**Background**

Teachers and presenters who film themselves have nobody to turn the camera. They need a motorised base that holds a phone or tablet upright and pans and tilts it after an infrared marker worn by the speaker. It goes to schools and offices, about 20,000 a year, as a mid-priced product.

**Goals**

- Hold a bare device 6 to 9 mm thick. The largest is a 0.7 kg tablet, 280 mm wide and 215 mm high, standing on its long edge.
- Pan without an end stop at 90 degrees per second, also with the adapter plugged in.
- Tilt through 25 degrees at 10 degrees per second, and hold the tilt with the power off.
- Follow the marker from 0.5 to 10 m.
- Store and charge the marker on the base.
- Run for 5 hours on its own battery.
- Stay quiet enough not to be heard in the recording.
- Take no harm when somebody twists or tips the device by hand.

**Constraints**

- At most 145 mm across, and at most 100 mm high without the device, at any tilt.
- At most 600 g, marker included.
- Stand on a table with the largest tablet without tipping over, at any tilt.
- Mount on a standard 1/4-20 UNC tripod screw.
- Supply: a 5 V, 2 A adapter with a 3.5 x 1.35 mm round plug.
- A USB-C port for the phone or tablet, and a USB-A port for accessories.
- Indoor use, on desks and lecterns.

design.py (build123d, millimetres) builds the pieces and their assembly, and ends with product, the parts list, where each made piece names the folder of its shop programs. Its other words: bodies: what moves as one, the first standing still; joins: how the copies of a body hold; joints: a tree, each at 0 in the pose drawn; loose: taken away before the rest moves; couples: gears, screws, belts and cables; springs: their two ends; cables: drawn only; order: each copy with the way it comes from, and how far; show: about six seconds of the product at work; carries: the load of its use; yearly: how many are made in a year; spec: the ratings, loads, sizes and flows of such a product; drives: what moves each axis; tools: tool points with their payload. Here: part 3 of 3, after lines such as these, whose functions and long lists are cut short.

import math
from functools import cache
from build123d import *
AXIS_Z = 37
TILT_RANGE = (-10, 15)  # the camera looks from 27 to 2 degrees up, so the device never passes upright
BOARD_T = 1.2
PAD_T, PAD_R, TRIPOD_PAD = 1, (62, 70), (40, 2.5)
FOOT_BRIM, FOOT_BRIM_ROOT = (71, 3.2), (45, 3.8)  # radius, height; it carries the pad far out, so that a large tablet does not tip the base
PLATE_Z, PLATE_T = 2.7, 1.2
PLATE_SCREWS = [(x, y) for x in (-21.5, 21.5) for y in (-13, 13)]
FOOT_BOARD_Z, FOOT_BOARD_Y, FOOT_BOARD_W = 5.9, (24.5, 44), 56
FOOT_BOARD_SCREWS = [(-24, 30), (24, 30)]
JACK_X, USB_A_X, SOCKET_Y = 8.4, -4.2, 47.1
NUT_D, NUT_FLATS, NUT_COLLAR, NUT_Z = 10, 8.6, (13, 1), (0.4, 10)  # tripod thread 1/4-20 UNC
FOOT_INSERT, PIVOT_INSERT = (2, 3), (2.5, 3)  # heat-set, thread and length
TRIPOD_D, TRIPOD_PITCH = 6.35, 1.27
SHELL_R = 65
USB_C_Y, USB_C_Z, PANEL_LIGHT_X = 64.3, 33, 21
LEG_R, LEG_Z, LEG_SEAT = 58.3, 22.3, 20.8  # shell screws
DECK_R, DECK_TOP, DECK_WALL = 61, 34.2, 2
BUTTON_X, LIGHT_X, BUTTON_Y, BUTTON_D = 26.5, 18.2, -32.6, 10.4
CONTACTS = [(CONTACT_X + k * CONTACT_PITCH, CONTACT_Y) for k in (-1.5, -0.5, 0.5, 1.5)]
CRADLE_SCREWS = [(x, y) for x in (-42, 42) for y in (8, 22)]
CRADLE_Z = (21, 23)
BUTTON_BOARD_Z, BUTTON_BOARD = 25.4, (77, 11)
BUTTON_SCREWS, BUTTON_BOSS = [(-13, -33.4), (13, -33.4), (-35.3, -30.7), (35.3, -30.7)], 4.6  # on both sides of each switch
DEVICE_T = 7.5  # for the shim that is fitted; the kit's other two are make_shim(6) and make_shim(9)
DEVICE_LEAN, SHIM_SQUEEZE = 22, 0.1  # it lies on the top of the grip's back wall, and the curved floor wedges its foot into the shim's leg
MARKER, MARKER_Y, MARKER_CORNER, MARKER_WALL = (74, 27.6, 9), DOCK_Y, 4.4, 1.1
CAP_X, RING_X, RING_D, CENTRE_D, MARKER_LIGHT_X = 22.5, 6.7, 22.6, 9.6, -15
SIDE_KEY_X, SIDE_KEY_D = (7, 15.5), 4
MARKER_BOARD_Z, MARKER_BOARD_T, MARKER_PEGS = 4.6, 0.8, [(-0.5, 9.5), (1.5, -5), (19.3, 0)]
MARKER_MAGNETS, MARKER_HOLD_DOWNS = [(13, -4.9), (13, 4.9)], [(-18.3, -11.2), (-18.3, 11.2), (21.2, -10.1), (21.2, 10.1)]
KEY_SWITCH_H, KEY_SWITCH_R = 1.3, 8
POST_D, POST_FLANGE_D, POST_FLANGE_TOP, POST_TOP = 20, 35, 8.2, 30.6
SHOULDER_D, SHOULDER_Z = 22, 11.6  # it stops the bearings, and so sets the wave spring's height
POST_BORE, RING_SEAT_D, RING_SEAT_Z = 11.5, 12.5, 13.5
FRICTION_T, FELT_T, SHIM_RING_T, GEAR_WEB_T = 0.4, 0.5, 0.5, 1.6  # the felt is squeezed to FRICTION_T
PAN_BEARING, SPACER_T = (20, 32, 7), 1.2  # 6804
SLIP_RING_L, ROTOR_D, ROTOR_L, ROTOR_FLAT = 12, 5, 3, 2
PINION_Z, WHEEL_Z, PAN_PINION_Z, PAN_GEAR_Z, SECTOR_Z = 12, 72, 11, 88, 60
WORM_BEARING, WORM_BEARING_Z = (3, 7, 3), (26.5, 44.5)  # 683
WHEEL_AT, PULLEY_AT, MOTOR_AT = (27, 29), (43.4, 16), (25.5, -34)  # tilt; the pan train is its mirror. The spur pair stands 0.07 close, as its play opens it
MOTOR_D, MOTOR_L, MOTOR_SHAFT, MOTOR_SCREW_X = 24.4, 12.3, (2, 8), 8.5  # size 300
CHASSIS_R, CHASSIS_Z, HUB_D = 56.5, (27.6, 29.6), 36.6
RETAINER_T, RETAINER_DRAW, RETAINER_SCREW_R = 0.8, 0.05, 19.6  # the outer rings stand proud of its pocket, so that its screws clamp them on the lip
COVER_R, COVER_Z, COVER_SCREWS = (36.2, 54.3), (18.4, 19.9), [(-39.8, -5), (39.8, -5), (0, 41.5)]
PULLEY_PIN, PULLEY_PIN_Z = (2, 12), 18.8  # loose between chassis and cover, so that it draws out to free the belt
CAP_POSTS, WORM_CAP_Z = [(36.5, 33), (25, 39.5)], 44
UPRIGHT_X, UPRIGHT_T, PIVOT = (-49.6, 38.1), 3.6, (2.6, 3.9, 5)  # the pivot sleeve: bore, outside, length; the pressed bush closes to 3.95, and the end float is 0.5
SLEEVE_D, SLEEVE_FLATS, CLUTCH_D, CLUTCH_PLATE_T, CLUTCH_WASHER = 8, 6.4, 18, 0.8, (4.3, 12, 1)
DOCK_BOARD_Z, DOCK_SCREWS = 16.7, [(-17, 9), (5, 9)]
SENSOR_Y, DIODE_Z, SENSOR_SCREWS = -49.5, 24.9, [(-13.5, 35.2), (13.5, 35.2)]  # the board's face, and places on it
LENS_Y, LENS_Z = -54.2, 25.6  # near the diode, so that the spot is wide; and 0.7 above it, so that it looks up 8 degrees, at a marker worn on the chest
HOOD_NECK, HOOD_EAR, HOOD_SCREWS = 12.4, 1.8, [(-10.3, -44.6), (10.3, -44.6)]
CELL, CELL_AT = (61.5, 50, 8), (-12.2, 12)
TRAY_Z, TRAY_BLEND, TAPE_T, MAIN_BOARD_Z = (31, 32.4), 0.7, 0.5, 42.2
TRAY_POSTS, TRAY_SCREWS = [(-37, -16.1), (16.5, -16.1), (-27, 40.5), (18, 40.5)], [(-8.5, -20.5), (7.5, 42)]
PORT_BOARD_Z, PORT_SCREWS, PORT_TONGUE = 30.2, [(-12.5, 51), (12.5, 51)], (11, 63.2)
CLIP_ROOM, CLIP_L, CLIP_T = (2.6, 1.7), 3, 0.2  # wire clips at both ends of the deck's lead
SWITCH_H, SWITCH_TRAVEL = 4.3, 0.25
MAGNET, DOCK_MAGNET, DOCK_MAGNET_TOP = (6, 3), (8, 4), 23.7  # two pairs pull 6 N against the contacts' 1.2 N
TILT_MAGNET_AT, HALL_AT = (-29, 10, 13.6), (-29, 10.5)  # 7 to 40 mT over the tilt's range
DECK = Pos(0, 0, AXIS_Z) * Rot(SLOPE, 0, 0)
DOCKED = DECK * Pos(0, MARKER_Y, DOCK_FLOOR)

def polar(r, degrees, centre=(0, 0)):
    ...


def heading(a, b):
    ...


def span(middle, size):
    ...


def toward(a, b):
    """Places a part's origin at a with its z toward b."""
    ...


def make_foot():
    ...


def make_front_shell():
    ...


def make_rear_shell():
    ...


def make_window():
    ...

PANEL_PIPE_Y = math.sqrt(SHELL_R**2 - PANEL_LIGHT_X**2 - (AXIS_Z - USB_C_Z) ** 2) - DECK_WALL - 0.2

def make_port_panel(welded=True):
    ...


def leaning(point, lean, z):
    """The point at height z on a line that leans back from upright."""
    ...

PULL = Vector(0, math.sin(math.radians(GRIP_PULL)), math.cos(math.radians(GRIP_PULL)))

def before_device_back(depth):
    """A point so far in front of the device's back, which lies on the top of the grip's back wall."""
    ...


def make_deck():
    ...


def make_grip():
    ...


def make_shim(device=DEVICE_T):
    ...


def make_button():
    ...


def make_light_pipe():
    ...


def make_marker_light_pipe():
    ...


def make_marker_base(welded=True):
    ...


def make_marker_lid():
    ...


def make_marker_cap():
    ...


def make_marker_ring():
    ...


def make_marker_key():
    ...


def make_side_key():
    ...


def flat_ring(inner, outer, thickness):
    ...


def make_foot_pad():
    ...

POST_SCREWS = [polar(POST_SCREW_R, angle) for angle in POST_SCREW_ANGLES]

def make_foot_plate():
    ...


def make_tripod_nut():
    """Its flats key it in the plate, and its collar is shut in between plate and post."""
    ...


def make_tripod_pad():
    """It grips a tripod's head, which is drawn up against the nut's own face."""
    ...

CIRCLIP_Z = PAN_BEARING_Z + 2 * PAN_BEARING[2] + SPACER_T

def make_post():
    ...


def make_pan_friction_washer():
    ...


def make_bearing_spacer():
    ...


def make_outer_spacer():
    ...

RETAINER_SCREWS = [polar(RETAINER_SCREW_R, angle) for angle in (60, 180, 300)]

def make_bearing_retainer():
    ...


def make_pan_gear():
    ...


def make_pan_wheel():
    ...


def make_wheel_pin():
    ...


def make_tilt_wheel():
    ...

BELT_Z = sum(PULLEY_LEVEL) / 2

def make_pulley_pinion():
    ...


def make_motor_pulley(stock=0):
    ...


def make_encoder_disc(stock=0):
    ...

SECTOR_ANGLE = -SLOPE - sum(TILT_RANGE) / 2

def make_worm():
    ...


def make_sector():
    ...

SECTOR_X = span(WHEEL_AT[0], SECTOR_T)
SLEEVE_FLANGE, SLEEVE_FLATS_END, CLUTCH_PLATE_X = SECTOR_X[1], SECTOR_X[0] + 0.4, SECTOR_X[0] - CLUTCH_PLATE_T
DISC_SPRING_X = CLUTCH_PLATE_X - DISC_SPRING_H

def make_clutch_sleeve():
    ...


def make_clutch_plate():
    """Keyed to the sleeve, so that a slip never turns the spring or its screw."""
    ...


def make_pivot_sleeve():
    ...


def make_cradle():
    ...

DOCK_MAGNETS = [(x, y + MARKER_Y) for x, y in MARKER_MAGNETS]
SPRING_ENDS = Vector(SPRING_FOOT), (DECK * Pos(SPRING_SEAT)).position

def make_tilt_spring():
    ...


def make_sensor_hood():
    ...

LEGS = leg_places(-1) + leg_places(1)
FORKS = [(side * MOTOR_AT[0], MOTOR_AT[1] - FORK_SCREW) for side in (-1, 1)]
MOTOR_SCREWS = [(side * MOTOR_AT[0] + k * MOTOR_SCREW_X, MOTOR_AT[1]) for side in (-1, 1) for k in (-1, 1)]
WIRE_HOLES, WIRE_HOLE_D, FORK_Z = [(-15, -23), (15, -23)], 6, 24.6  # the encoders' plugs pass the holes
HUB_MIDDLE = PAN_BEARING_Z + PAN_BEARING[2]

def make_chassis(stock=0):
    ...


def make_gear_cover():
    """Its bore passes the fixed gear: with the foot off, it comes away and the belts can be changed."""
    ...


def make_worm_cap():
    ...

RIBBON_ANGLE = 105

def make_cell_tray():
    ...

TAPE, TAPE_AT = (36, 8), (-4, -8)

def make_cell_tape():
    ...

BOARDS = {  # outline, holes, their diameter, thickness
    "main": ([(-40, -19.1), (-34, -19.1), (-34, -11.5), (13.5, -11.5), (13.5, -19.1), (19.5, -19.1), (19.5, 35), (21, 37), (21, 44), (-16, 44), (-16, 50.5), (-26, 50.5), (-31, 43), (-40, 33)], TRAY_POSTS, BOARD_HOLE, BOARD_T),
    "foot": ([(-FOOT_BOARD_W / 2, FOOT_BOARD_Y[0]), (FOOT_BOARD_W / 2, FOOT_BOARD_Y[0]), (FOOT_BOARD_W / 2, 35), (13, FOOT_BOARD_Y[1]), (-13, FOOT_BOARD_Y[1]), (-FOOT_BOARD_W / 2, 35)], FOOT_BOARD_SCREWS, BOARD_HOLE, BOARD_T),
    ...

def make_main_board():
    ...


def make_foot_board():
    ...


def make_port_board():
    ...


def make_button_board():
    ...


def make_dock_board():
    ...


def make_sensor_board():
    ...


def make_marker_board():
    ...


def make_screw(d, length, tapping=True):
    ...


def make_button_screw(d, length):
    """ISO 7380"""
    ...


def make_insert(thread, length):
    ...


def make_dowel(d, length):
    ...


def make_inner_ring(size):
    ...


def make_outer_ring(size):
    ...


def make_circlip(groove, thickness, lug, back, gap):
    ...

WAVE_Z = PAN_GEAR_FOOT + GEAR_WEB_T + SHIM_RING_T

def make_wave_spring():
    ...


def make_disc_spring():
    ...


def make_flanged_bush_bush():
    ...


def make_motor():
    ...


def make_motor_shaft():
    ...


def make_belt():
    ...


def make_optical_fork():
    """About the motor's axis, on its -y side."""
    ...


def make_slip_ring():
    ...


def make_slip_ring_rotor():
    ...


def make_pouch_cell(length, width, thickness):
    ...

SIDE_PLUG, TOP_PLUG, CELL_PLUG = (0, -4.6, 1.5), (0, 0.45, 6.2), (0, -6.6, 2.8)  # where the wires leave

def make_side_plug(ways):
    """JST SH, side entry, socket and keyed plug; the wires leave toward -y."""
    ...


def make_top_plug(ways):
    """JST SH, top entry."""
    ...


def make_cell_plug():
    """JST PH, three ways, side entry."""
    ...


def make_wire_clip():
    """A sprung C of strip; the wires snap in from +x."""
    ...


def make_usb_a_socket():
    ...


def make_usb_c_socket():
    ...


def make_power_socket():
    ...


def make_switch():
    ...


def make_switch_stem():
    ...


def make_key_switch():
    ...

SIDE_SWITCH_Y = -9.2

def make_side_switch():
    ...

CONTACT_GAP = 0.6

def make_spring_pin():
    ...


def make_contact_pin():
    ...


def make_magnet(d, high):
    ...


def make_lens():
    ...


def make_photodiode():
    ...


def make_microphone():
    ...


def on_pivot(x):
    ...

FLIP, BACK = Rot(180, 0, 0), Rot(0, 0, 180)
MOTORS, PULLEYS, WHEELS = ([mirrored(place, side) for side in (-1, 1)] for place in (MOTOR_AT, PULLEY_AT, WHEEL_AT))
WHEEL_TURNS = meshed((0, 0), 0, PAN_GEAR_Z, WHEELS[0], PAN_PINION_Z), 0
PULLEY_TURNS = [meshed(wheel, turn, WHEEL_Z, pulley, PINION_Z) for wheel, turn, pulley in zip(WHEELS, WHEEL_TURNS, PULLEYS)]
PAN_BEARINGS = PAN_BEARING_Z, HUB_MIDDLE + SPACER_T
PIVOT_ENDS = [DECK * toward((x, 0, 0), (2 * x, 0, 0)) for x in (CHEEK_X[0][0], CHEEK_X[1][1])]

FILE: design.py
FOOT_BOARD_TOP, MAIN_BOARD_TOP, PORT_BOARD_TOP, DOCK_BOARD_TOP = (z + BOARD_T for z in (FOOT_BOARD_Z, MAIN_BOARD_Z, PORT_BOARD_Z, DOCK_BOARD_Z))
MARKER_BOARD_TOP, SQUEEZE = MARKER_BOARD_Z + MARKER_BOARD_T, (FELT_T - FRICTION_T) / 2
SENSOR = Plane.XZ.offset(-SENSOR_Y - BOARD_T).location
BUTTONS = [(side * BUTTON_X, BUTTON_Y) for side in (-1, 1)]
MARKER_KEYS = [(RING_X, 0), *(polar(KEY_SWITCH_R, 90 * k, (RING_X, 0)) for k in range(4))]
MARKER_CELL, MARKER_CELL_AT, MARKER_LEADS_AT, MICROPHONE_AT = (31.5, 20, 3), (-18.85, 1.1), (-1, 5), (33.5, 0)

# Plugs on the main board: x, y, turn
PLUGS = {"pan motor": (-30.5, -7.5, 0), "pan encoder": (-23.6, -7.5, 0), "sensor": (-14.7, -7.5, 0), "tilt encoder": (4.1, -7.5, 0), "tilt motor": (11, -7.5, 0),
         "slip ring": (-11, 40.5, 180), "port": (0, 40.5, 0), "cell": (10.2, 31.5, 180), "deck": (-10.5, 32, 0)}
PLUG = {name: Pos(x, y, MAIN_BOARD_TOP) * Rot(0, 0, turn) for name, (x, y, turn) in PLUGS.items()}
FOOT_PLUG_AT, PORT_PLUG_AT, BUTTON_PLUG_AT, SENSOR_PLUG_AT, DOCK_PLUG_AT = (0, 27.9), (0, 49.6), (4, -33.4), (-3, 36), (-6, 13.5)
FOOT_PLUG, PORT_PLUG = Pos(*FOOT_PLUG_AT, FOOT_BOARD_TOP), Pos(*PORT_PLUG_AT, PORT_BOARD_TOP)
BUTTON_PLUG, SENSOR_PLUG = DECK * Pos(*BUTTON_PLUG_AT, BUTTON_BOARD_Z) * FLIP, SENSOR * Pos(*SENSOR_PLUG_AT) * FLIP
DOCK_PLUG = DECK * Pos(*DOCK_PLUG_AT, DOCK_BOARD_TOP) * BACK
MAIN_CLIP_AT, DOCK_CLIP_AT = (PLUGS["deck"][0], 19), (-2.5, 23.5)
MAIN_CLIP, DOCK_CLIP = Pos(*MAIN_CLIP_AT, MAIN_BOARD_TOP), DECK * Pos(*DOCK_CLIP_AT, DOCK_BOARD_TOP)

if __name__ == "__main__":
    screw, long_screw, m2_screw, post_screw = make_screw(2.2, 6.5), make_screw(2.2, 8), make_screw(2, 4, False), make_button_screw(2.5, 5)
    spacer, insert, pipe, magnet, dock_magnet = make_bearing_spacer(), make_insert(*FOOT_INSERT), make_light_pipe(), make_magnet(*MAGNET), make_magnet(*DOCK_MAGNET)
    pan_inner, pan_outer, worm_inner, worm_outer = (ring(size) for size in (PAN_BEARING, WORM_BEARING) for ring in (make_inner_ring, make_outer_ring))
    motor, shaft, small_pulley, big_pulley = make_motor(), make_motor_shaft(), make_motor_pulley(), make_pulley_pinion()
    belt, disc, fork, bush = make_belt(), make_encoder_disc(), make_optical_fork(), make_flanged_bush_bush()
    pulley_pin, pivot, spring_pin, contact_pin = make_dowel(*PULLEY_PIN), make_pivot_sleeve(), make_spring_pin(), make_contact_pin()
    button, switch, stem, top_plug = make_button(), make_switch(), make_switch_stem(), make_top_plug(6)
    key_switch, side_switch, side_key, port_plug, clip = make_key_switch(), make_side_switch(), make_side_key(), make_top_plug(8), make_wire_clip()
    assembly = Compound(children=[
        Pos() * make_foot(),  # Foot-1
        Pos() * make_foot_pad(),  # Foot pad-1
        Pos(0, 0, PLATE_Z) * make_foot_plate(),  # Foot plate-1
        Pos() * make_tripod_nut(),  # Tripod nut-1
        Pos(0, 0, PLATE_Z - TRIPOD_PAD[1]) * make_tripod_pad(),  # Tripod pad-1
        Pos() * make_post(),  # Post-1
        *[Pos(x, y, PLATE_Z) * FLIP * post_screw for x, y in POST_SCREWS],  # Post screw
        *[Pos(x, y, PLATE_Z) * FLIP * screw for x, y in PLATE_SCREWS],  # Plate screw
        Pos(0, 0, FOOT_BOARD_Z) * make_foot_board(),  # Foot board-1
        *[Pos(x, y, FOOT_BOARD_Z) * insert for x, y in FOOT_BOARD_SCREWS],  # Foot insert
        *[Pos(x, y, FOOT_BOARD_TOP) * m2_screw for x, y in FOOT_BOARD_SCREWS],  # Foot board screw
        Pos(USB_A_X, SOCKET_Y, FOOT_BOARD_TOP) * make_usb_a_socket(),  # USB-A socket-1
        Pos(JACK_X, SOCKET_Y, FOOT_BOARD_TOP) * make_power_socket(),  # Power socket-1
        Pos(0, 0, RING_SEAT_Z) * make_slip_ring(),  # Slip ring-1
        Pos(0, 0, RING_SEAT_Z) * make_slip_ring_rotor(),  # Slip ring rotor-1
        Pos(0, 0, POST_FLANGE_TOP - SQUEEZE) * make_pan_friction_washer(),  # Pan friction washer-1
        Pos() * make_pan_gear(),  # Pan gear-1
        Pos(0, 0, WAVE_Z - SHIM_RING_T) * flat_ring(SHOULDER_D, 30, SHIM_RING_T),  # Pan shim ring-1
        Pos(0, 0, WAVE_Z) * make_wave_spring(),  # Wave spring-1
        *[Pos(0, 0, z) * pan_inner for z in PAN_BEARINGS],  # Pan bearing inner ring
        *[Pos(0, 0, z) * pan_outer for z in PAN_BEARINGS],  # Pan bearing outer ring
        *[Pos(0, 0, z - SPACER_T) * spacer for z in PAN_BEARINGS],  # Bearing spacer
        Pos(0, 0, HUB_MIDDLE) * make_outer_spacer(),  # Outer spacer-1
        Pos(0, 0, CIRCLIP_Z) * make_circlip(19, 1.2, 4, 2.6, 3.6),  # Post circlip-1
        Pos() * make_chassis(),  # Chassis-1
        Pos(0, 0, CIRCLIP_Z) * make_bearing_retainer(),  # Bearing retainer-1
        *[Pos(x, y, CIRCLIP_Z + RETAINER_T) * screw for x, y in RETAINER_SCREWS],  # Retainer screw
        Pos(*WHEELS[0]) * make_wheel_pin(),  # Wheel pin-1
        *[Pos(x, y, PULLEY_PIN_Z) * pulley_pin for x, y in PULLEYS],  # Pulley pin
        Pos(*WHEELS[0]) * Rot(0, 0, WHEEL_TURNS[0]) * make_pan_wheel(),  # Pan wheel-1
        Pos(*WHEELS[1]) * Rot(0, 0, WHEEL_TURNS[1]) * make_tilt_wheel(),  # Tilt wheel-1
        *[Pos(*place) * Rot(0, 0, turn) * big_pulley for place, turn in zip(PULLEYS, PULLEY_TURNS)],  # Pulley pinion
        *[Pos(x, y, CHASSIS_Z[1]) * FLIP * motor for x, y in MOTORS],  # Motor
        *[Pos(x, y, CHASSIS_Z[1]) * FLIP * shaft for x, y in MOTORS],  # Motor shaft
        *[Pos(x, y, CHASSIS_Z[0]) * FLIP * m2_screw for x, y in MOTOR_SCREWS],  # Motor screw
        *[Pos(x, y) * small_pulley for x, y in MOTORS],  # Motor pulley
        *[Pos(*a, BELT_Z) * Rot(0, 0, heading(a, b)) * belt for a, b in zip(MOTORS, PULLEYS)],  # Belt
        *[Pos(x, y) * disc for x, y in MOTORS],  # Encoder disc
        *[Pos(x, y) * fork for x, y in MOTORS],  # Encoder fork
        *[Pos(x, y, FORK_Z - 1.8) * FLIP * screw for x, y in FORKS],  # Fork screw
        Pos() * make_gear_cover(),  # Gear cover-1
        *[Pos(x, y, COVER_Z[0]) * FLIP * screw for x, y in COVER_SCREWS],  # Cover screw
        Pos(*WHEEL_AT) * Rot(0, 0, -90) * make_worm(),  # Worm-1
        *[Pos(*WHEEL_AT, z) * worm_inner for z in WORM_BEARING_Z],  # Worm bearing inner ring
        *[Pos(*WHEEL_AT, z) * worm_outer for z in WORM_BEARING_Z],  # Worm bearing outer ring
        Pos() * make_worm_cap(),  # Worm cap-1
        *[Pos(x, y, WORM_CAP_Z + 2.2) * screw for x, y in CAP_POSTS],  # Cap screw
        *[toward((x, 0, AXIS_Z), (0, 0, AXIS_Z)) * bush for x in UPRIGHT_X],  # Pivot bush
        Pos() * make_cell_tray(),  # Cell tray-1
        *[Pos(x, y, TRAY_Z[1]) * screw for x, y in TRAY_SCREWS],  # Tray screw
        Pos(*TAPE_AT, TRAY_Z[1]) * make_cell_tape(),  # Cell tape-1
        Pos(*CELL_AT, TRAY_Z[1] + TAPE_T) * make_pouch_cell(*CELL),  # Cell-1
        Pos(0, 0, MAIN_BOARD_Z) * make_main_board(),  # Main board-1
        *[Pos(x, y, MAIN_BOARD_TOP) * screw for x, y in TRAY_POSTS],  # Main board screw
        *[PLUG[name] * make_side_plug(2) for name in ("pan motor", "tilt motor")],  # Motor plug
        *[place * make_side_plug(4) for place in (PLUG["pan encoder"], PLUG["tilt encoder"], DOCK_PLUG)],  # Four-way plug
        *[place * make_side_plug(6) for place in (PLUG["sensor"], PLUG["slip ring"], FOOT_PLUG)],  # Six-way plug
        PLUG["deck"] * make_side_plug(10),  # Ten-way plug-1
        *[place * clip for place in (MAIN_CLIP, DOCK_CLIP)],  # Wire clip
        *[place * top_plug for place in (SENSOR_PLUG, BUTTON_PLUG)],  # Upright plug
        *[place * port_plug for place in (PORT_PLUG, PLUG["port"])],  # Port plug
        PLUG["cell"] * make_cell_plug(),  # Cell plug-1
        Pos(0, 0, PORT_BOARD_Z) * make_port_board(),  # Port board-1
        *[Pos(x, y, PORT_BOARD_TOP) * screw for x, y in PORT_SCREWS],  # Port board screw
        Pos(0, USB_C_Y, PORT_BOARD_TOP) * make_usb_c_socket(),  # USB-C socket-1
        Pos() * make_front_shell(),  # Front shell-1
        Pos() * make_rear_shell(),  # Rear shell-1
        *[Pos(x, y, LEG_SEAT) * FLIP * long_screw for x, y in LEGS],  # Shell screw
        Pos() * make_window(),  # Window-1
        Pos() * make_port_panel(),  # Port panel-1
        *[toward((x, PANEL_PIPE_Y, USB_C_Z), (x, SHELL_R, USB_C_Z)) * pipe for x in (-PANEL_LIGHT_X, PANEL_LIGHT_X)],  # Charge light pipe
        toward(*SPRING_ENDS) * Pos(0, 0, 0.12) * make_tilt_spring(),  # Tilt spring-1
        DECK * make_cradle(),  # Cradle-1
        PIVOT_ENDS[0] * make_insert(*PIVOT_INSERT),  # Pivot insert-1
        *[end * pivot for end in PIVOT_ENDS],  # Pivot sleeve
        *[end * Pos(0, 0, PIVOT[2]) * make_screw(2.5, 8, False) for end in PIVOT_ENDS],  # Pivot screw
        on_pivot(0) * make_clutch_sleeve(),  # Clutch sleeve-1
        on_pivot(SECTOR_X[0]) * Rot(0, 0, SECTOR_ANGLE) * make_sector(),  # Sector-1
        on_pivot(CLUTCH_PLATE_X) * make_clutch_plate(),  # Clutch plate-1
        on_pivot(DISC_SPRING_X) * make_disc_spring(),  # Disc spring-1
        on_pivot(DISC_SPRING_X - CLUTCH_WASHER[2]) * flat_ring(*CLUTCH_WASHER),  # Clutch washer-1
        on_pivot(DISC_SPRING_X - CLUTCH_WASHER[2]) * FLIP * make_button_screw(4, 6),  # Clutch screw-1
        DECK * Pos(TILT_MAGNET_AT) * magnet,  # Tilt magnet-1
        *[DECK * Pos(x, y, DOCK_MAGNET_TOP - DOCK_MAGNET[1]) * dock_magnet for x, y in DOCK_MAGNETS],  # Dock magnet
        DECK * Pos(0, 0, DOCK_BOARD_Z) * make_dock_board(),  # Dock board-1
        *[DECK * Pos(x, y, DOCK_BOARD_Z) * FLIP * make_screw(2.2, 6) for x, y in DOCK_SCREWS],  # Dock board screw
        *[DECK * Pos(x, y, DOCK_BOARD_TOP) * spring_pin for x, y in CONTACTS],  # Dock contact
        DECK * make_deck(),  # Deck-1
        *[DECK * Pos(x, y, CRADLE_Z[0]) * FLIP * long_screw for x, y in CRADLE_SCREWS],  # Cradle screw
        DECK * make_grip(),  # Grip-1
        DECK * make_shim(),  # Shim-1
        *[DECK * Pos(x, y) * button for x, y in BUTTONS],  # Button
        *[DECK * Pos(x, BUTTON_Y, DECK_TOP - DECK_WALL) * pipe for x in (-LIGHT_X, LIGHT_X)],  # Light pipe
        DECK * Pos(0, 0, BUTTON_BOARD_Z) * make_button_board(),  # Button board-1
        *[DECK * Pos(x, y, BUTTON_BOARD_Z + BOARD_T) * switch for x, y in BUTTONS],  # Switch
        *[DECK * Pos(x, y, BUTTON_BOARD_Z + BOARD_T) * stem for x, y in BUTTONS],  # Switch stem
        *[DECK * Pos(x, y, BUTTON_BOARD_Z) * FLIP * screw for x, y in BUTTON_SCREWS],  # Button board screw
        Pos() * make_sensor_hood(),  # Sensor hood-1
        *[Pos(x, y, CHASSIS_Z[1] + HOOD_EAR) * screw for x, y in HOOD_SCREWS],  # Hood screw
        toward((0, LENS_Y, LENS_Z), (0, -SHELL_R, LENS_Z)) * make_lens(),  # Lens-1
        SENSOR * make_sensor_board(),  # Sensor board-1
        SENSOR * Pos(0, DIODE_Z, BOARD_T) * make_photodiode(),  # Photodiode-1
        *[SENSOR * Pos(x, z) * FLIP * screw for x, z in SENSOR_SCREWS],  # Sensor screw
        DOCKED * make_marker_base(),  # Marker base-1
        DOCKED * make_marker_lid(),  # Marker lid-1
        DOCKED * Pos(MARKER_LIGHT_X, 0, MARKER[2] - MARKER_WALL) * make_marker_light_pipe(),  # Marker light pipe-1
        DOCKED * make_marker_cap(),  # Marker cap-1
        DOCKED * Pos(RING_X, 0) * make_marker_ring(),  # Marker ring-1
        DOCKED * Pos(RING_X, 0) * make_marker_key(),  # Marker key-1
        *[DOCKED * Pos(x, MARKER_WALL - MARKER[1] / 2, MARKER[2] / 2) * Rot(90, 0, 0) * side_key for x in SIDE_KEY_X],  # Side key
        DOCKED * Pos(0, 0, MARKER_BOARD_Z) * make_marker_board(),  # Marker board-1
        *[DOCKED * Pos(x, y, MARKER_BOARD_TOP) * key_switch for x, y in MARKER_KEYS],  # Key switch
        *[DOCKED * Pos(x, SIDE_SWITCH_Y, MARKER_BOARD_Z) * side_switch for x in SIDE_KEY_X],  # Side switch
        *[DOCKED * Pos(x, y - MARKER_Y, CONTACT_GAP) * contact_pin for x, y in CONTACTS],  # Marker contact
        DOCKED * Pos(*MICROPHONE_AT, MARKER[2] / 2) * Rot(0, 90, 0) * make_microphone(),  # Microphone-1
        *[DOCKED * Pos(x, y, MARKER_WALL) * magnet for x, y in MARKER_MAGNETS],  # Marker magnet
        DOCKED * Pos(*MARKER_CELL_AT, MARKER_WALL) * make_pouch_cell(*MARKER_CELL),  # Marker cell-1
    ])


# ---------------------------------------------------------------- product

def made(name, material, finish, **more):
    return {name: {"folder": name.lower().replace(" ", "_"), "material": material, "finish": finish, **more}}


def bought(name, what, finish=None, material=None, grams=None, **more):
    known = {"finish": finish, "material": material, "grams": grams}
    return {name: {"bought": what, **{key: value for key, value in known.items() if value}, **more}}


def copies(name, count, first=1):
    return [f"{name}-{k}" for k in range(first, first + count)]


def point(place, *at):
    return [round(v, 3) for v in (place * Pos(*at)).position]


def way(place, *along):
    return [round(v, 4) for v in (place * Pos(*along)).position - place.position]


def put(names, source, travel=70):
    return {"put": names if isinstance(names, list) else [names], "from": source, "travel": travel}


def spindle(name, place):
    return {"name": name, "type": "hinge", "on": "body", "moves": name, "at": [*place, BELT_Z], "axis": [0, 0, 1]}


WHITE, GREY, DARK, BLACK, NATURAL = "#f4f4f4 plastic", "#94959a plastic", "#15151a plastic", "black plastic", "#ece8dc plastic"
ACETAL, FILLED, STEEL, BOARD = "acetal (POM)", "PA6-GF30", "spring steel", "#1f6b3a plastic"
MOTOR, RING = "small brushed DC motor 300, 3.7 V, 4300 rpm", "capsule slip ring 12.5 mm, 6 circuits, 2 A"
SWITCH = "tactile switch 6 x 6 x 4.3, surface mount, 3.4 N"
ABOVE, BELOW, DECK_UP, DECK_DOWN = [0, 0, 1], [0, 0, -1], way(DECK, 0, 0, 1), way(DECK, 0, 0, -1)
FRONT, REAR = [0, -1, 0], [0, 1, 0]

PIECES = {
    **made("Foot", "ABS", GREY), **made("Foot pad", "rubber EPDM", "dark grey rubber"), **made("Tripod pad", "rubber EPDM", "dark grey rubber"), **made("Foot plate", "steel DC01", "zinc steel"),
    **made("Tripod nut", "brass C360", "brass", threads=[{"male": False, "d": TRIPOD_D, "pitch": TRIPOD_PITCH, "from": [0, 0, NUT_Z[0]], "to": [0, 0, NUT_Z[1]]}]),
    **made("Post", "aluminium 6061-T6", "aluminium"), **made("Pan friction washer", "felt", "grey felt"), **made("Pan gear", ACETAL, NATURAL),
    **made("Bearing spacer", "steel DC01", "zinc steel"), **made("Outer spacer", "steel DC01", "zinc steel"), **made("Bearing retainer", "steel DC01", "zinc steel"),
    **made("Chassis", "PBT-GF30", BLACK),  # it takes up next to no water, so the bearings' seat keeps its size
    **made("Gear cover", "ABS", BLACK), **made("Worm cap", FILLED, BLACK),
    **made("Pan wheel", "PA6", NATURAL), **made("Tilt wheel", "PA6", NATURAL), **made("Pulley pinion", ACETAL, NATURAL), **made("Motor pulley", ACETAL, NATURAL),
    **made("Wheel pin", "stainless steel 304", "steel"), **made("Encoder disc", ACETAL, BLACK), **made("Worm", "brass C360", "brass"), **made("Cell tray", "ABS", BLACK), **made("Cell tape", "foam", "white foam"),
    **made("Front shell", "ABS", WHITE), **made("Rear shell", "ABS", WHITE), **made("Window", "PC", DARK), **made("Port panel", "ABS", GREY, set=True),
    **made("Light pipe", "PC", "#6ff0c0 plastic"),  # clear, and green only while lit
    **made("Marker light pipe", "PC", "#3a3ae0 plastic"),  # clear, and blue only while lit
    "Charge light pipe": {"folder": "light_pipe", "material": "PC", "finish": "clear"},
    **made("Tilt spring", STEEL, "steel"), **made("Cradle", FILLED, BLACK), **made("Clutch sleeve", "free-cutting steel 11SMnPb30", "blackened steel"), **made("Sector", ACETAL, NATURAL),
    **made("Clutch plate", "stainless steel 304", "steel"), **made("Pivot sleeve", "stainless steel 303", "steel"), **made("Deck", "PC-ABS", GREY), **made("Grip", "PC-ABS", GREY), **made("Shim", "TPE", "#8c8d92 rubber"),
    **made("Button", "ABS", GREY), **made("Sensor hood", "ABS", BLACK),
    **made("Marker base", "ABS", "#2b2b2d plastic", set=True), **made("Marker lid", "ABS", "#2b2b2d plastic"), **made("Marker cap", "PC", DARK),
    **made("Marker ring", "ABS", "#3a3a3d plastic"), **made("Marker key", "ABS", "#58585c plastic"), **made("Side key", "ABS", "#3a3a3d plastic"),
    **{name: entry for board in BOARDS for name, entry in made(f"{board.title()} board", "FR4", BOARD).items()},
    **bought("Post screw", "ISO7380 M2.5x5"), **bought("Motor screw", "ISO7045 M2x4"), **bought("Foot board screw", "ISO7045 M2x4"), **bought("Pivot screw", "ISO7045 M2.5x8"),
    **bought("Foot insert", "INSERT M2x3"), **bought("Pivot insert", "INSERT M2.5x3"), **bought("Dock board screw", "TAPPING 2.2x6"),
    **{f"{name} screw": {"bought": "TAPPING 2.2x6.5"} for name in ("Plate", "Retainer", "Fork", "Cover", "Cap", "Tray", "Main board", "Port board", "Button board", "Sensor", "Hood")},
    **{f"{name} screw": {"bought": "TAPPING 2.2x8"} for name in ("Shell", "Cradle")},
    **bought("Pulley pin", "ISO2338 2x12"),
    **bought("Pan bearing inner ring", "BEARING 6804"), **bought("Pan bearing outer ring", "BEARING 6804"),
    **bought("Worm bearing inner ring", "BEARING 683"), **bought("Worm bearing outer ring", "BEARING 683"),
    **bought("Post circlip", "shaft circlip DIN 471 20 x 1.2, groove 19 x 1.3", "blackened steel", STEEL, 1.3, flexible=True),
    **bought("Clutch washer", "large or penny washer ISO7093 M4, 12 x 1, zinc steel", "zinc steel", "steel", 0.8), **bought("Clutch screw", "ISO7380 M4x6"),
    **bought("Pan shim ring", "shim ring 22 x 30 x 0.5, steel, DIN 988", "steel", "steel", 1.3),
    **bought("Wave spring", "wave spring washer 22 x 28 x 0.3, for 22 mm shaft, 40 N", "steel", STEEL, 0.55, flexible=True),
    **bought("Disc spring", "disc spring DIN 2093 B, 16 x 8.2 x 0.6, 410 N", "blackened steel", STEEL, 0.7, flexible=True),
    **bought("Pivot bush", "flanged plain bush 4 x 5.5 x 4, flange 9.5, plastic", "dark grey plastic", ACETAL, 0.1),
    **bought("Motor", MOTOR, "zinc steel", "steel", 21.6, threads=[{"male": False, "d": 2, "pitch": 0.4, "from": [x, 0, 0], "to": [x, 0, -3]} for x in (-MOTOR_SCREW_X, MOTOR_SCREW_X)]),
    **bought("Motor shaft", MOTOR, "steel", "steel", 0.24), **bought("Belt", "round rubber belt 1.5 mm, endless, 140 long when slack, 70 Shore A", "black rubber", "rubber", 0.3, flexible=True),
    **bought("Encoder fork", "two-channel slotted optical switch, 3.3 V, 20 mA, with leads", BLACK, "PC", 0.4),
    **bought("Slip ring", RING, BLACK, "ABS", 3.5), **bought("Slip ring rotor", RING, BLACK, "ABS", 0.8),
    **bought("Cell", "lithium polymer pouch cell 805060, 3.7 V, 3000 mAh, with protection, thermistor and leads, tabs and protection board potted", "aluminium", "aluminium", 49),
    **bought("Marker cell", "lithium polymer pouch cell 302030, 3.7 V, 150 mAh, with protection, thermistor and leads, tabs and protection board potted", "aluminium", "aluminium", 3.8),
    **bought("Motor plug", "JST SH socket and plug, 2 ways, side entry", NATURAL, "PA6", 0.1), **bought("Four-way plug", "JST SH socket and plug, 4 ways, side entry", NATURAL, "PA6", 0.15),
    **bought("Six-way plug", "JST SH socket and plug, 6 ways, side entry", NATURAL, "PA6", 0.2), **bought("Upright plug", "JST SH socket and plug, 6 ways, top entry", NATURAL, "PA6", 0.2),
    **bought("Ten-way plug", "JST SH socket and plug, 10 ways, side entry", NATURAL, "PA6", 0.3), **bought("Port plug", "JST SH socket and plug, 8 ways, top entry", NATURAL, "PA6", 0.25),
    **bought("Cell plug", "JST PH socket and plug, 3 ways, side entry", NATURAL, "PA6", 0.4),
    **bought("Wire clip", "surface-mount cable clip for 2 to 2.5 mm, tinned phosphor bronze", "steel", "phosphor bronze", 0.05),
    **bought("USB-A socket", "USB-A socket, right angle", "steel", "steel", 1.8), **bought("USB-C socket", "USB-C socket, 16 pins, top mount, GCT USB4105", "steel", "steel", 0.6),
    **bought("Power socket", "DC barrel socket 3.5 x 1.35, 12 V 2 A", BLACK, "PA6", 0.6),
    **bought("Switch", SWITCH, BLACK, "PA6", 0.2), **bought("Switch stem", SWITCH, BLACK, "PA6", 0.02),
    **bought("Key switch", "metal dome key 3.9 x 2.9 x 1.3, surface mount", "steel", "PA6", 0.03), **bought("Side switch", "side-push dome key 4.6 x 2.4, surface mount", "steel", "PA6", 0.03),
    **bought("Dock contact", "spring-loaded contact pin 1.5 x 8.7, stroke 1.6, 0.3 N at 7.9, gold-plated, 1 A", "gold", "brass", 0.08), **bought("Marker contact", "contact pin 1.2 x 4, gold-plated", "gold", "brass", 0.04),
    **bought("Dock magnet", "MAGNET 8x4"), **bought("Tilt magnet", "MAGNET 6x3"), **bought("Marker magnet", "MAGNET 6x3"),
    **bought("Lens", "singlet lens 6 mm, plano-convex, f 10 mm, glass", "clear", "glass", 0.15), **bought("Photodiode", "quadrant photodiode 4.4 x 4.4, common anode, 940 nm, surface mount", DARK, "PC", 0.05),
    **bought("Microphone", "electret microphone capsule 4 x 1.5", "aluminium", "aluminium", 0.1)}

BODIES = {
    "foot": ["Foot-1"],
    "body": ["Chassis-1", "Slip ring rotor-1", *copies("Pan bearing outer ring", 2), "Outer spacer-1", "Bearing retainer-1", *copies("Retainer screw", 3),
             "Wheel pin-1", *copies("Pulley pin", 2), *copies("Motor", 2), *copies("Motor screw", 4), *copies("Belt", 2),
             *copies("Encoder fork", 2), *copies("Fork screw", 2), "Gear cover-1", *copies("Cover screw", 3), *copies("Worm bearing outer ring", 2), "Worm cap-1", *copies("Cap screw", 2),
             *copies("Pivot bush", 2), "Cell tray-1", *copies("Tray screw", 2), "Cell tape-1", "Cell-1", "Main board-1", *copies("Main board screw", 4), *copies("Motor plug", 2),
             *copies("Four-way plug", 2), *copies("Six-way plug", 2), "Ten-way plug-1", "Wire clip-1", "Cell plug-1", "Port board-1", *copies("Port board screw", 2), "USB-C socket-1", *copies("Port plug", 2),
             "Sensor hood-1", *copies("Hood screw", 2), "Lens-1", "Sensor board-1", "Photodiode-1", *copies("Sensor screw", 2), "Upright plug-1",
             "Front shell-1", "Rear shell-1", *copies("Shell screw", 6), "Window-1", "Port panel-1", *copies("Charge light pipe", 2), "Tilt spring-1"],
    "deck": ["Deck-1", "Cradle-1", "Pivot insert-1", *copies("Pivot sleeve", 2), *copies("Pivot screw", 2), "Clutch sleeve-1", "Sector-1", "Clutch plate-1", "Disc spring-1", "Clutch washer-1", "Clutch screw-1",
             "Tilt magnet-1", *copies("Dock magnet", 2), "Dock board-1", *copies("Dock board screw", 2), *copies("Dock contact", 4), "Four-way plug-3", "Wire clip-2", *copies("Cradle screw", 4), "Grip-1", "Shim-1",
             *copies("Light pipe", 2), "Button board-1", *copies("Switch", 2), *copies("Button board screw", 4), "Upright plug-2"],
    "pan wheel": ["Pan wheel-1"], "pan pulley": ["Pulley pinion-1"], "pan rotor": ["Motor shaft-1", "Motor pulley-1", "Encoder disc-1"],
    "worm": ["Worm-1", "Tilt wheel-1", *copies("Worm bearing inner ring", 2)], "tilt pulley": ["Pulley pinion-2"], "tilt rotor": ["Motor shaft-2", "Motor pulley-2", "Encoder disc-2"],
    "plus button": ["Button-1", "Switch stem-1"], "power button": ["Button-2", "Switch stem-2"],
    "marker": ["Marker base-1", "Marker lid-1", "Marker light pipe-1", "Marker cap-1", "Marker ring-1", "Marker key-1", *copies("Side key", 2), "Marker board-1", *copies("Key switch", 5), *copies("Side switch", 2),
               *copies("Marker contact", 4), "Microphone-1", *copies("Marker magnet", 2), "Marker cell-1"]}

SOLDERED = {
    "Foot board-1": ["USB-A socket-1", "Power socket-1", "Six-way plug-3"], "Port board-1": ["USB-C socket-1", "Port plug-1"],
    "Main board-1": [*copies("Motor plug", 2), *copies("Four-way plug", 2), *copies("Six-way plug", 2), "Port plug-2", "Ten-way plug-1", "Wire clip-1", "Cell plug-1"],
    "Button board-1": [*copies("Switch", 2), "Upright plug-2"], "Sensor board-1": ["Photodiode-1", "Upright plug-1"], "Dock board-1": [*copies("Dock contact", 4), "Four-way plug-3", "Wire clip-2"],
    "Marker board-1": [*copies("Key switch", 5), *copies("Side switch", 2), *copies("Marker contact", 4), "Microphone-1"]}
PRESSED = {
    "Chassis-1": [*copies("Pan bearing outer ring", 2), "Worm bearing outer ring-1", "Wheel pin-1", *copies("Pivot bush", 2)],
    "Post-1": copies("Pan bearing inner ring", 2), "Worm cap-1": ["Worm bearing outer ring-2"], "Worm-1": ["Tilt wheel-1", *copies("Worm bearing inner ring", 2)],
    "Motor shaft-1": ["Motor pulley-1", "Encoder disc-1"], "Motor shaft-2": ["Motor pulley-2", "Encoder disc-2"],
    "Cradle-1": ["Clutch sleeve-1", "Pivot insert-1"], "Foot-1": copies("Foot insert", 2)}  # the inserts are pressed in hot
GLUED = {
    "Foot-1": ["Foot pad-1"], "Foot plate-1": ["Tripod pad-1"], "Post-1": ["Slip ring-1"], "Cell tape-1": ["Cell tray-1", "Cell-1"], "Front shell-1": ["Window-1"], "Cradle-1": ["Tilt magnet-1"], "Sensor hood-1": ["Lens-1"],
    "Deck-1": [*copies("Dock magnet", 2), *copies("Light pipe", 2)], "Port panel-1": copies("Charge light pipe", 2),
    "Marker base-1": [*copies("Marker magnet", 2), "Marker cell-1", "Marker cap-1"], "Marker lid-1": ["Marker light pipe-1"]}
JOINS = [[part, host, how] for how, hosts in (("solder", SOLDERED), ("press", PRESSED), ("glue", GLUED)) for host, parts in hosts.items() for part in parts]
JOINS += [["Port panel-1", "Rear shell-1", "weld"], ["Marker lid-1", "Marker base-1", "weld"],  # ultrasonic: the panel and the base are moulded with energy directors, and drawn as welded
          ["Shim-1", "Grip-1", "snap"], ["Post circlip-1", "Post-1", "snap"],
          ["Grip-1", "Deck-1", "snap"]]  # a detent with two ramps: 15 N slide the grip out to the left, to change the shim

ORDER = [
    put("Foot-1", ABOVE), put(copies("Foot insert", 2), ABOVE),
    {"group": "post", "steps": [put("Post-1", ABOVE), put(["Slip ring-1", "Slip ring rotor-1"], ABOVE),  # its plug passes the open bore, and its wires lie in the slot before nut and plate close them
                                put("Tripod nut-1", BELOW), put("Foot plate-1", BELOW), put(copies("Post screw", 3), BELOW)]},
    put("@post", BELOW), put(copies("Plate screw", 4), BELOW), put(["Foot pad-1", "Tripod pad-1"], BELOW),
    {"group": "foot board", "steps": [put("Foot board-1", ABOVE), put(SOLDERED["Foot board-1"], ABOVE)]},
    {"put": ["@foot board"], "path": [[0, -1, 0], [0, 0, 40]]}, put(copies("Foot board screw", 2), ABOVE),
    *[put(name, ABOVE) for name in ("Pan friction washer-1", "Pan gear-1", "Pan shim ring-1", "Wave spring-1", "Bearing spacer-1")],

    {"group": "drive", "steps": [
        put("Chassis-1", ABOVE), put(["Pan bearing inner ring-1", "Pan bearing outer ring-1"], ABOVE), put(["Outer spacer-1", "Bearing spacer-2"], ABOVE), put(["Pan bearing inner ring-2", "Pan bearing outer ring-2"], ABOVE),
        put("Bearing retainer-1", ABOVE), put(copies("Retainer screw", 3), ABOVE), put("Wheel pin-1", ABOVE), put(copies("Pulley pin", 2), BELOW), put("Pivot bush-1", [1, 0, 0], 8), put("Pivot bush-2", [-1, 0, 0], 8),
        put(["Worm bearing inner ring-1", "Worm bearing outer ring-1"], ABOVE), put("Worm-1", ABOVE),
        {"group": "worm cap", "steps": [put("Worm cap-1", ABOVE), put(["Worm bearing inner ring-2", "Worm bearing outer ring-2"], BELOW)]}, put("@worm cap", ABOVE), put(copies("Cap screw", 2), ABOVE),
        put(["Motor-1", "Motor shaft-1"], ABOVE), put(["Motor-2", "Motor shaft-2"], ABOVE), put(copies("Motor screw", 4), BELOW), put(copies("Motor pulley", 2), BELOW),
        put(copies("Pulley pinion", 2), BELOW), {"put": copies("Belt", 2), "in_place": "wound"},  # the belts are stretched over their pulleys
        put(copies("Encoder disc", 2), BELOW), put(["Pan wheel-1", "Tilt wheel-1"], BELOW),
        {"put": copies("Encoder fork", 2), "path": [[0, -4, 0], [0, 0, -20]]}, put(copies("Fork screw", 2), BELOW), put("Gear cover-1", BELOW), put(copies("Cover screw", 3), BELOW)]},
    put("@drive", ABOVE), put("Post circlip-1", ABOVE),
    put("Cell tray-1", ABOVE), put(copies("Tray screw", 2), ABOVE), put("Cell tape-1", ABOVE), put("Cell-1", ABOVE),
    {"group": "port board", "steps": [put("Port board-1", ABOVE), put(SOLDERED["Port board-1"], ABOVE)]}, put("@port board", ABOVE), put(copies("Port board screw", 2), ABOVE),
    {"group": "main board", "steps": [put("Main board-1", ABOVE), put(SOLDERED["Main board-1"], ABOVE)]}, put("@main board", ABOVE), put(copies("Main board screw", 4), ABOVE),
    {"group": "sensor", "steps": [put("Sensor board-1", ABOVE), put("Photodiode-1", FRONT), put("Upright plug-1", REAR), put("Sensor hood-1", FRONT), put(copies("Sensor screw", 2), REAR), put("Lens-1", FRONT)]},
    put("@sensor", ABOVE), put(copies("Hood screw", 2), ABOVE), put("Tilt spring-1", ABOVE),
    {"group": "deck", "steps": [
        put("Deck-1", ABOVE), put([*copies("Light pipe", 2), *copies("Button", 2), *copies("Dock magnet", 2)], DECK_DOWN),
        {"group": "button board", "steps": [put("Button board-1", ABOVE), put(["Switch-1", "Switch stem-1"], DECK_UP), put(["Switch-2", "Switch stem-2"], DECK_UP), put("Upright plug-2", DECK_DOWN)]},
        put("@button board", DECK_DOWN), put(copies("Button board screw", 4), DECK_DOWN),
        {"group": "cradle", "steps": [
            put("Cradle-1", ABOVE), put("Tilt magnet-1", DECK_UP), put("Pivot insert-1", [-1, 0, 0]),
            {"group": "clutch", "steps": [put("Clutch sleeve-1", ABOVE), *[put(name, [-1, 0, 0]) for name in
                                          ("Sector-1", "Clutch plate-1", "Disc spring-1", "Clutch washer-1", "Clutch screw-1")]]},
            {"put": ["@clutch"], "path": [[-6, 0, 0], [0, 0, -40]]},
            {"group": "dock board", "steps": [put("Dock board-1", ABOVE), put(SOLDERED["Dock board-1"], DECK_UP)]}, put("@dock board", DECK_DOWN), put(copies("Dock board screw", 2), DECK_DOWN)]},
        put("@cradle", DECK_DOWN), put(copies("Cradle screw", 4), DECK_DOWN)]},
    {"put": ["@deck"], "path": [[0, -2, 0], [0, 0, 60]]},  # its lead is plugged in and clipped while it is held up; then down onto the saddles, and back to the stop and into mesh
    *[put(f"Pivot {name}-{k}", [side, 0, 0]) for k, side in ((1, -1), (2, 1)) for name in ("sleeve", "screw")],
    {"group": "front shell", "steps": [put("Front shell-1", ABOVE), put("Window-1", [0, 1, 0])]}, put("@front shell", [0, -1, 0]),
    {"group": "rear shell", "steps": [put("Rear shell-1", ABOVE), put("Port panel-1", [0, -1, 0]), put(copies("Charge light pipe", 2), [0, -1, 0])]}, put("@rear shell", [0, 1, 0]),
    put(copies("Shell screw", 6), BELOW),
    {"group": "grip", "steps": [put("Grip-1", ABOVE), put("Shim-1", way(DECK, *PULL))]}, put("@grip", [-1, 0, 0], 130),
    {"group": "marker", "steps": [
        put("Marker base-1", ABOVE), put([*copies("Marker magnet", 2), "Marker cell-1", *copies("Side key", 2)], DECK_UP),
        {"group": "marker board", "steps": [put("Marker board-1", ABOVE), put(copies("Key switch", 5), DECK_UP), put("Microphone-1", [1, 0, 0]), put([*copies("Side switch", 2), *copies("Marker contact", 4)], DECK_DOWN)]},
        put("@marker board", DECK_UP), put("Marker key-1", DECK_UP), put("Marker ring-1", DECK_UP),
        {"group": "marker lid", "steps": [put("Marker lid-1", ABOVE), put("Marker light pipe-1", DECK_DOWN)]}, put("@marker lid", DECK_UP), put("Marker cap-1", [1, 0, 0])]},
    put("@marker", DECK_UP)]

COLOURS = ("red", "black", "white", "green", "yellow", "blue", "orange", "brown", "purple", "grey")


def harness(count, d, *route):
    """Wires side by side; each station is body, point, direction and the step from one wire to the next."""
    return [{"d": d, "finish": f"{COLOURS[k]} rubber", "through": [[body, [round(v, 3) for v in Vector(*at) + Vector(*step) * (k - (count - 1) / 2)], list(along)] for body, at, along, step in route]}
            for k in range(count)]


def station(body, place, at, along, step):
    return body, point(place, *at), way(place, *along), way(place, *step)


def into(plug, mouth=SIDE_PLUG, pitch=1):
    """The last station of a harness, at its plug on the main board."""
    return station("body", PLUG[plug], mouth, (0, 1, 0), (pitch * (-1 if PLUGS[plug][2] else 1), 0, 0))


def encoder_harness(side, plug):
    (x, y), (hx, hy), flat = MOTORS[side > 0], WIRE_HOLES[side > 0], (0.65, 0, 0)
    return harness(4, 0.6, ("body", (x - side * 2.5, y - 9.4, 22), (-side, 0, 0), (0, side * 0.65, 0)), ("body", (hx + side * 0.5, y - 2, 22), REAR, flat), ("body", (hx, hy - 5, 22), REAR, flat),
                   ("body", (hx, hy, CHASSIS_Z[0] - 0.5), ABOVE, flat), ("body", (hx, hy, CHASSIS_Z[1] + 1), ABOVE, flat), ("body", (PLUGS[plug][0], -17, 41), (0, 0.4, 1), (0.9, 0, 0)), into(plug))


def motor_leads(side, plug):
    """Both leads drop down the motor's left side, and run low under the deck's trough."""
    (x, y), top, pin_x = MOTORS[side > 0], CHASSIS_Z[1] + MOTOR_L + 0.6, PLUGS[plug][0]
    edge = x - MOTOR_D / 2 - 2
    near = [("body", (x - 8.2, y, top), (-1, 0, 0)), ("body", (x - 10.5, y, top), (-1, 0, 0)), ("body", (edge + 0.5, y + 1, top - 3.5), (0, 0.5, -1))]
    far = [("body", (x + 8, y - 1.2, top), FRONT), ("body", (x, y - 6, top), (-1, 0, 0)), ("body", (x - 11, y - 3.5, top), (-1, 0.3, 0)), ("body", (edge - 0.5, y - 1, top - 3.5), (0, 0.7, -1))]
    return [{"d": 0.8, "finish": f"{colour} rubber", "through": [[body, [round(v, 3) for v in at], list(along)] for body, at, along in (
        *start, ("body", (edge + k / 2, y + 7, 36.5), REAR), ("body", (pin_x + k / 2, -17.5, 41), (0, 0.6, 1)), ("body", (pin_x + k / 2, *into(plug)[1][1:]), REAR))]}
        for colour, start, k in zip(COLOURS, (near, far), (1, -1))]


CHANNEL, TIGHT, WIDE = Rot(0, 0, RIBBON_ANGLE - 90), (0.62, 0, 0), (1, 0, 0)
CLIP_AXIS, LOOP_Z, LANE_X = CLIP_T + CLIP_ROOM[1] / 2, 47.6, 0.2


def swerve(a, b):
    """The station half way between two that point the same way, so that a wire steps aside in two arcs."""
    start, end, along = Vector(*a[1]), Vector(*b[1]), Vector(*a[2])
    chord = (end - start).normalized()
    return [a[0], [round(v, 3) for v in (start + end) / 2], [round(v, 4) for v in chord * 2 * chord.dot(along) - along]]


def deck_lead():
    """Four wires from the dock and six from the buttons meet in the dock board's clip, and run as one bundle through a loop of 100 mm to the main board's clip and plug."""
    body, (clip_x, clip_y) = Pos(), DOCK_CLIP_AT
    through = lambda name, clip: [(name, clip, (0, y, CLIP_AXIS), REAR) for y in span(0, CLIP_L)]
    under_trough = [("deck", DECK, (1, -30.5, 12.4), (-0.2, 1, -0.7)), ("deck", DECK, (-1.5, -21, 10.8), (0, 1, 0.05)), ("deck", DECK, (-1.5, -10, 13.8), (0.1, 1, 0.4)),
                    ("deck", DECK, (LANE_X, -1.1, 17), (0.1, 1, 0.45)), ("deck", DECK, (LANE_X, 5, 19.4), REAR), ("deck", DECK, (LANE_X, 16, 19.4), REAR)]
    loop = [*through("deck", DOCK_CLIP), ("deck", DECK, (clip_x + 1.5, clip_y + 6, 18), (0.7, 1, -0.3)), ("body", body, (9, 31.5, 51.6), (1, -0.15, -0.3)), ("body", body, (16.5, 20, 48.5), (0.1, -1, -0.15)),
            ("body", body, (15, 5, LOOP_Z), (-0.4, -1, 0)), ("body", body, (2, -3.5, LOOP_Z), (-1, 0, 0)), ("body", body, (-10.5, 4, LOOP_Z), (-0.3, 1, 0)), ("body", body, (-11, 12, 46.3), (0.1, 1, -0.3)), *through("body", MAIN_CLIP)]

    def packed(stations, k, middle):
        """Wire k's stations in a bundle three wires high."""
        return [[name, point(place, *(Vector(*at) + Vector(along[1], -along[0], 0).normalized() * 0.21 * (k - middle) + Vector(0, 0, (0, 0.57, -0.57)[k % 3]))), way(place, *along)]
                for name, place, at, along in stations]

    wires = [*harness(4, 0.6, station("deck", DOCK_PLUG, SIDE_PLUG, FRONT, (-1, 0, 0))), *harness(6, 0.6, station("deck", BUTTON_PLUG, TOP_PLUG, ABOVE, WIDE))]
    for k, (wire, end) in enumerate(zip(wires, harness(10, 0.6, into("deck")))):
        bundle = packed(loop, k, 4.5)
        wire["through"] += (packed(under_trough, k, 6.5) if k >= 4 else [swerve(wire["through"][0], bundle[0])]) + bundle + end["through"]
    return wires


# Supply rails
#   +5V     adapter, 2 A: power socket, 3 A fuse, a cut-off for over 5.8 V or reversed poles, slip ring (two circuits each for plus and ground), main board; it feeds the charger, VSYS, the dock and VBUS,
#           and wakes the controller through a divider
#   EXP_5V  +5V through a switch on the foot board that limits at 0.5 A, to the USB-A port, whose host is the controller's second USB; it is live on the adapter only
#   VBUS    +5V through a switch that limits at 0.5 A and blocks back-feed, to the USB-C port; a power delivery chip on both CC lines agrees on the roles before it is switched on
#   VBAT    cell, 3.7 V, protected at 3 A: three-core lead to the cell plug. The charger fills it at 1 A in under 4 hours (0.5 A while the motors are awake),
#           reads its thermistor itself, and stops outside 0 to 45 C
#   VSYS    the adapter through a diode, or else the cell through a switch, 2 A: the regulator and the step-up converter
#   VMOT    step-up converter, 6 V, 1.1 A, read by the controller: both motor bridges. The pan's duty keeps its motor to 3.7 V; the tilt's speed loop may take all 6 V,
#           on which it stalls at 1.4 N m even with a dry worm, so it slips its clutch back against the deck's stop
#   +3V3    regulator on the main board, 0.5 A: controller, power delivery chip and buttons, under 0.3 mA asleep
#   ON_3V3  +3V3 through a switch that closes over 2 ms and that the controller opens at power-off: radio, encoders, angle sensor, sensor board
# Loads and inputs
#   pan motor, tilt motor   bridges A and B of the TB6612 (1.2 A each; the motors stall at 0.43 A on 3.7 V, 0.67 A on 6 V), two leads each
#   pan and tilt encoder    timer inputs, four wires each;  the deck's own angle: linear Hall sensor on the main board, under a magnet in the cradle
#   infrared sensor         four analogue inputs, six wires;  dock, buttons and their lights: the deck's lead, ten wires;  USB-C port and charge lights: eight wires, an arch of 40 mm
#   marker's charge         its own controller reads its charger and its cell, and reports over the dock's two data lines or by radio
#   There are no brakes, fans or stop button: the power button puts the bridges and their converter to sleep and opens ON_3V3.
CABLES = [
    *harness(6, 0.6, station("foot", FOOT_PLUG, SIDE_PLUG, (0, -1, 0), WIDE), ("foot", (0, 20, 7), (0, -1, -0.5), (0.75, 0, 0)), ("foot", (0, 14, 5.6), FRONT, TIGHT),
             ("foot", (0, 7.5, 5.6), FRONT, TIGHT), ("foot", (0, 4.95, 8.2), ABOVE, TIGHT), ("foot", (0, 4.6, RING_SEAT_Z), ABOVE, TIGHT)),
    *harness(6, 0.6, station("body", CHANNEL, (0, 0.3, RING_SEAT_Z + SLIP_RING_L + ROTOR_L), ABOVE, TIGHT), station("body", CHANNEL, (0, 3.8, 31.8), REAR, TIGHT),
             station("body", CHANNEL, (0, 42, 31.8), REAR, TIGHT), ("body", (PLUGS["slip ring"][0] - 0.5, 49.5, 40), ABOVE, (0.9, 0, 0)), into("slip ring")),
    *harness(8, 0.6, station("body", PORT_PLUG, TOP_PLUG, ABOVE, WIDE), ("body", (0, 53, 50), ABOVE, WIDE), ("body", (0, 46.5, 59.5), FRONT, WIDE), station("body", PLUG["port"], TOP_PLUG, BELOW, WIDE)),
    *harness(3, 1, ("body", (11, CELL_AT[1] + CELL[1] / 2, 36.9), REAR, (1.1, 0, 0)), ("body", (10, 44.5, 36.9), REAR, (1.3, 0, 0)), ("body", (10, 49, 41.5), ABOVE, (1.7, 0, 0)),
             ("body", (PLUGS["cell"][0], 44, 46.2), FRONT, (1.9, 0, 0)), into("cell", CELL_PLUG, 2)),
    *motor_leads(-1, "pan motor"), *motor_leads(1, "tilt motor"), *encoder_harness(-1, "pan encoder"), *encoder_harness(1, "tilt encoder"),
    *harness(6, 0.6, station("body", SENSOR_PLUG, TOP_PLUG, ABOVE, WIDE), ("body", (-8.5, -29, 36), (-0.5, 1, 0), (0.7, 0.35, 0)), ("body", (PLUGS["sensor"][0] + 0.5, -17.5, 41), (-0.2, 0.6, 1), (0.9, 0, 0)), into("sensor")),
    *deck_lead(),
    *harness(3, 0.5, station("marker", DOCKED, (MARKER_CELL_AT[0] + MARKER_CELL[0] / 2, MARKER_LEADS_AT[1], 2.2), (1, 0, 0), (0, 1.6, 0)),
             station("marker", DOCKED, (*MARKER_LEADS_AT, MARKER_BOARD_Z), ABOVE, (0, 2, 0)))]

product = {
    "name": "Tracking base", "yearly": 20000, "pieces": PIECES, "bodies": BODIES, "joins": JOINS,
    "joints": [
        {"name": "pan", "type": "hinge", "on": "foot", "moves": "body", "at": [0, 0, HUB_MIDDLE], "axis": [0, 0, 1]},
        {"name": "tilt", "type": "hinge", "on": "body", "moves": "deck", "at": [0, 0, AXIS_Z], "axis": [1, 0, 0], "range": list(TILT_RANGE)},
        spindle("pan wheel", WHEELS[0]), spindle("pan pulley", PULLEYS[0]), spindle("pan rotor", MOTORS[0]),
        spindle("worm", WHEELS[1]), spindle("tilt pulley", PULLEYS[1]), spindle("tilt rotor", MOTORS[1]),
        *[{"name": name, "type": "slide", "on": "deck", "moves": name, "at": point(DECK, *place, DECK_TOP), "axis": DECK_DOWN, "range": [0, SWITCH_TRAVEL]}
          for name, place in zip(("plus button", "power button"), BUTTONS)],
        {"name": "undock", "type": "slide", "on": "deck", "moves": "marker", "at": point(DOCKED, 0, 0, 0), "axis": DECK_UP, "range": [0, 30], "loose": True}],  # its magnets hold it in the dock
    "couples": [
        {"follows": "pan wheel", "drive": "pan", "ratio": PAN_GEAR_Z / PAN_PINION_Z, "between": ["Pan wheel-1", "Pan gear-1"]},
        {"follows": "pan pulley", "drive": "pan wheel", "ratio": -WHEEL_Z / PINION_Z, "between": ["Pulley pinion-1", "Pan wheel-1"]},
        {"follows": "pan rotor", "drive": "pan pulley", "between": ["Motor pulley-1", "Pulley pinion-1"], "belt": "Belt-1"},
        {"follows": "worm", "drive": "tilt", "ratio": -SECTOR_Z, "between": ["Worm-1", "Sector-1"]},
        {"follows": "tilt pulley", "drive": "worm", "ratio": -WHEEL_Z / PINION_Z, "between": ["Pulley pinion-2", "Tilt wheel-1"]},
        {"follows": "tilt rotor", "drive": "tilt pulley", "between": ["Motor pulley-2", "Pulley pinion-2"], "belt": "Belt-2"}],
    "springs": [{"copy": "Tilt spring-1", "from": ["body", list(SPRING_ENDS[0])], "to": ["deck", list(SPRING_ENDS[1])]}],
    # Rated is what is left at full speed; each peak is the slip torque of its clutch. The fixed gear and the sector count as fast to foot and deck
    "drives": [{"joint": "pan", "by": ["Motor-1", "Motor shaft-1"], "rated": 0.1, "peak": 0.2, "speed": 90},
               {"joint": "tilt", "by": ["Motor-2", "Motor shaft-2"], "rated": 0.5, "peak": 0.5, "speed": 10}],
    "tools": [{"on": "Grip-1", "at": point(DECK, 0, *leaning(before_device_back(DEVICE_T / 2), DEVICE_LEAN, 119)), "payload_kg": 0.7}],  # the centre of a large tablet that leans in the slot
    "carries": [{"on": ["Shim-1"], "newtons": 7}],
    "cables": CABLES, "order": ORDER,
    "show": [{"move": {"power button": SWITCH_TRAVEL}, "seconds": 0.2}, {"move": {"power button": 0}, "light": True, "seconds": 0.2},
             {"move": {"pan": -70, "tilt": -5}, "seconds": 1}, {"move": {"pan": 20, "tilt": TILT_RANGE[0]}, "seconds": 1.2},
             {"move": {"pan": 150, "tilt": TILT_RANGE[1]}, "seconds": 2.5}, {"move": {"pan": 0, "tilt": 0}, "seconds": 1.7}],
    "spec": {"size": [2 * FOOT_BRIM[0], 2 * FOOT_BRIM[0], 79], "grams": 560, "mates": [["Tripod nut-1", "1/4-20"]], "volts": 5, "run_hours": 5,
             "loads": [{"joint": "tilt", "newton_metres": 0.5}, {"joint": "pan", "newton_metres": 0.2}]}}
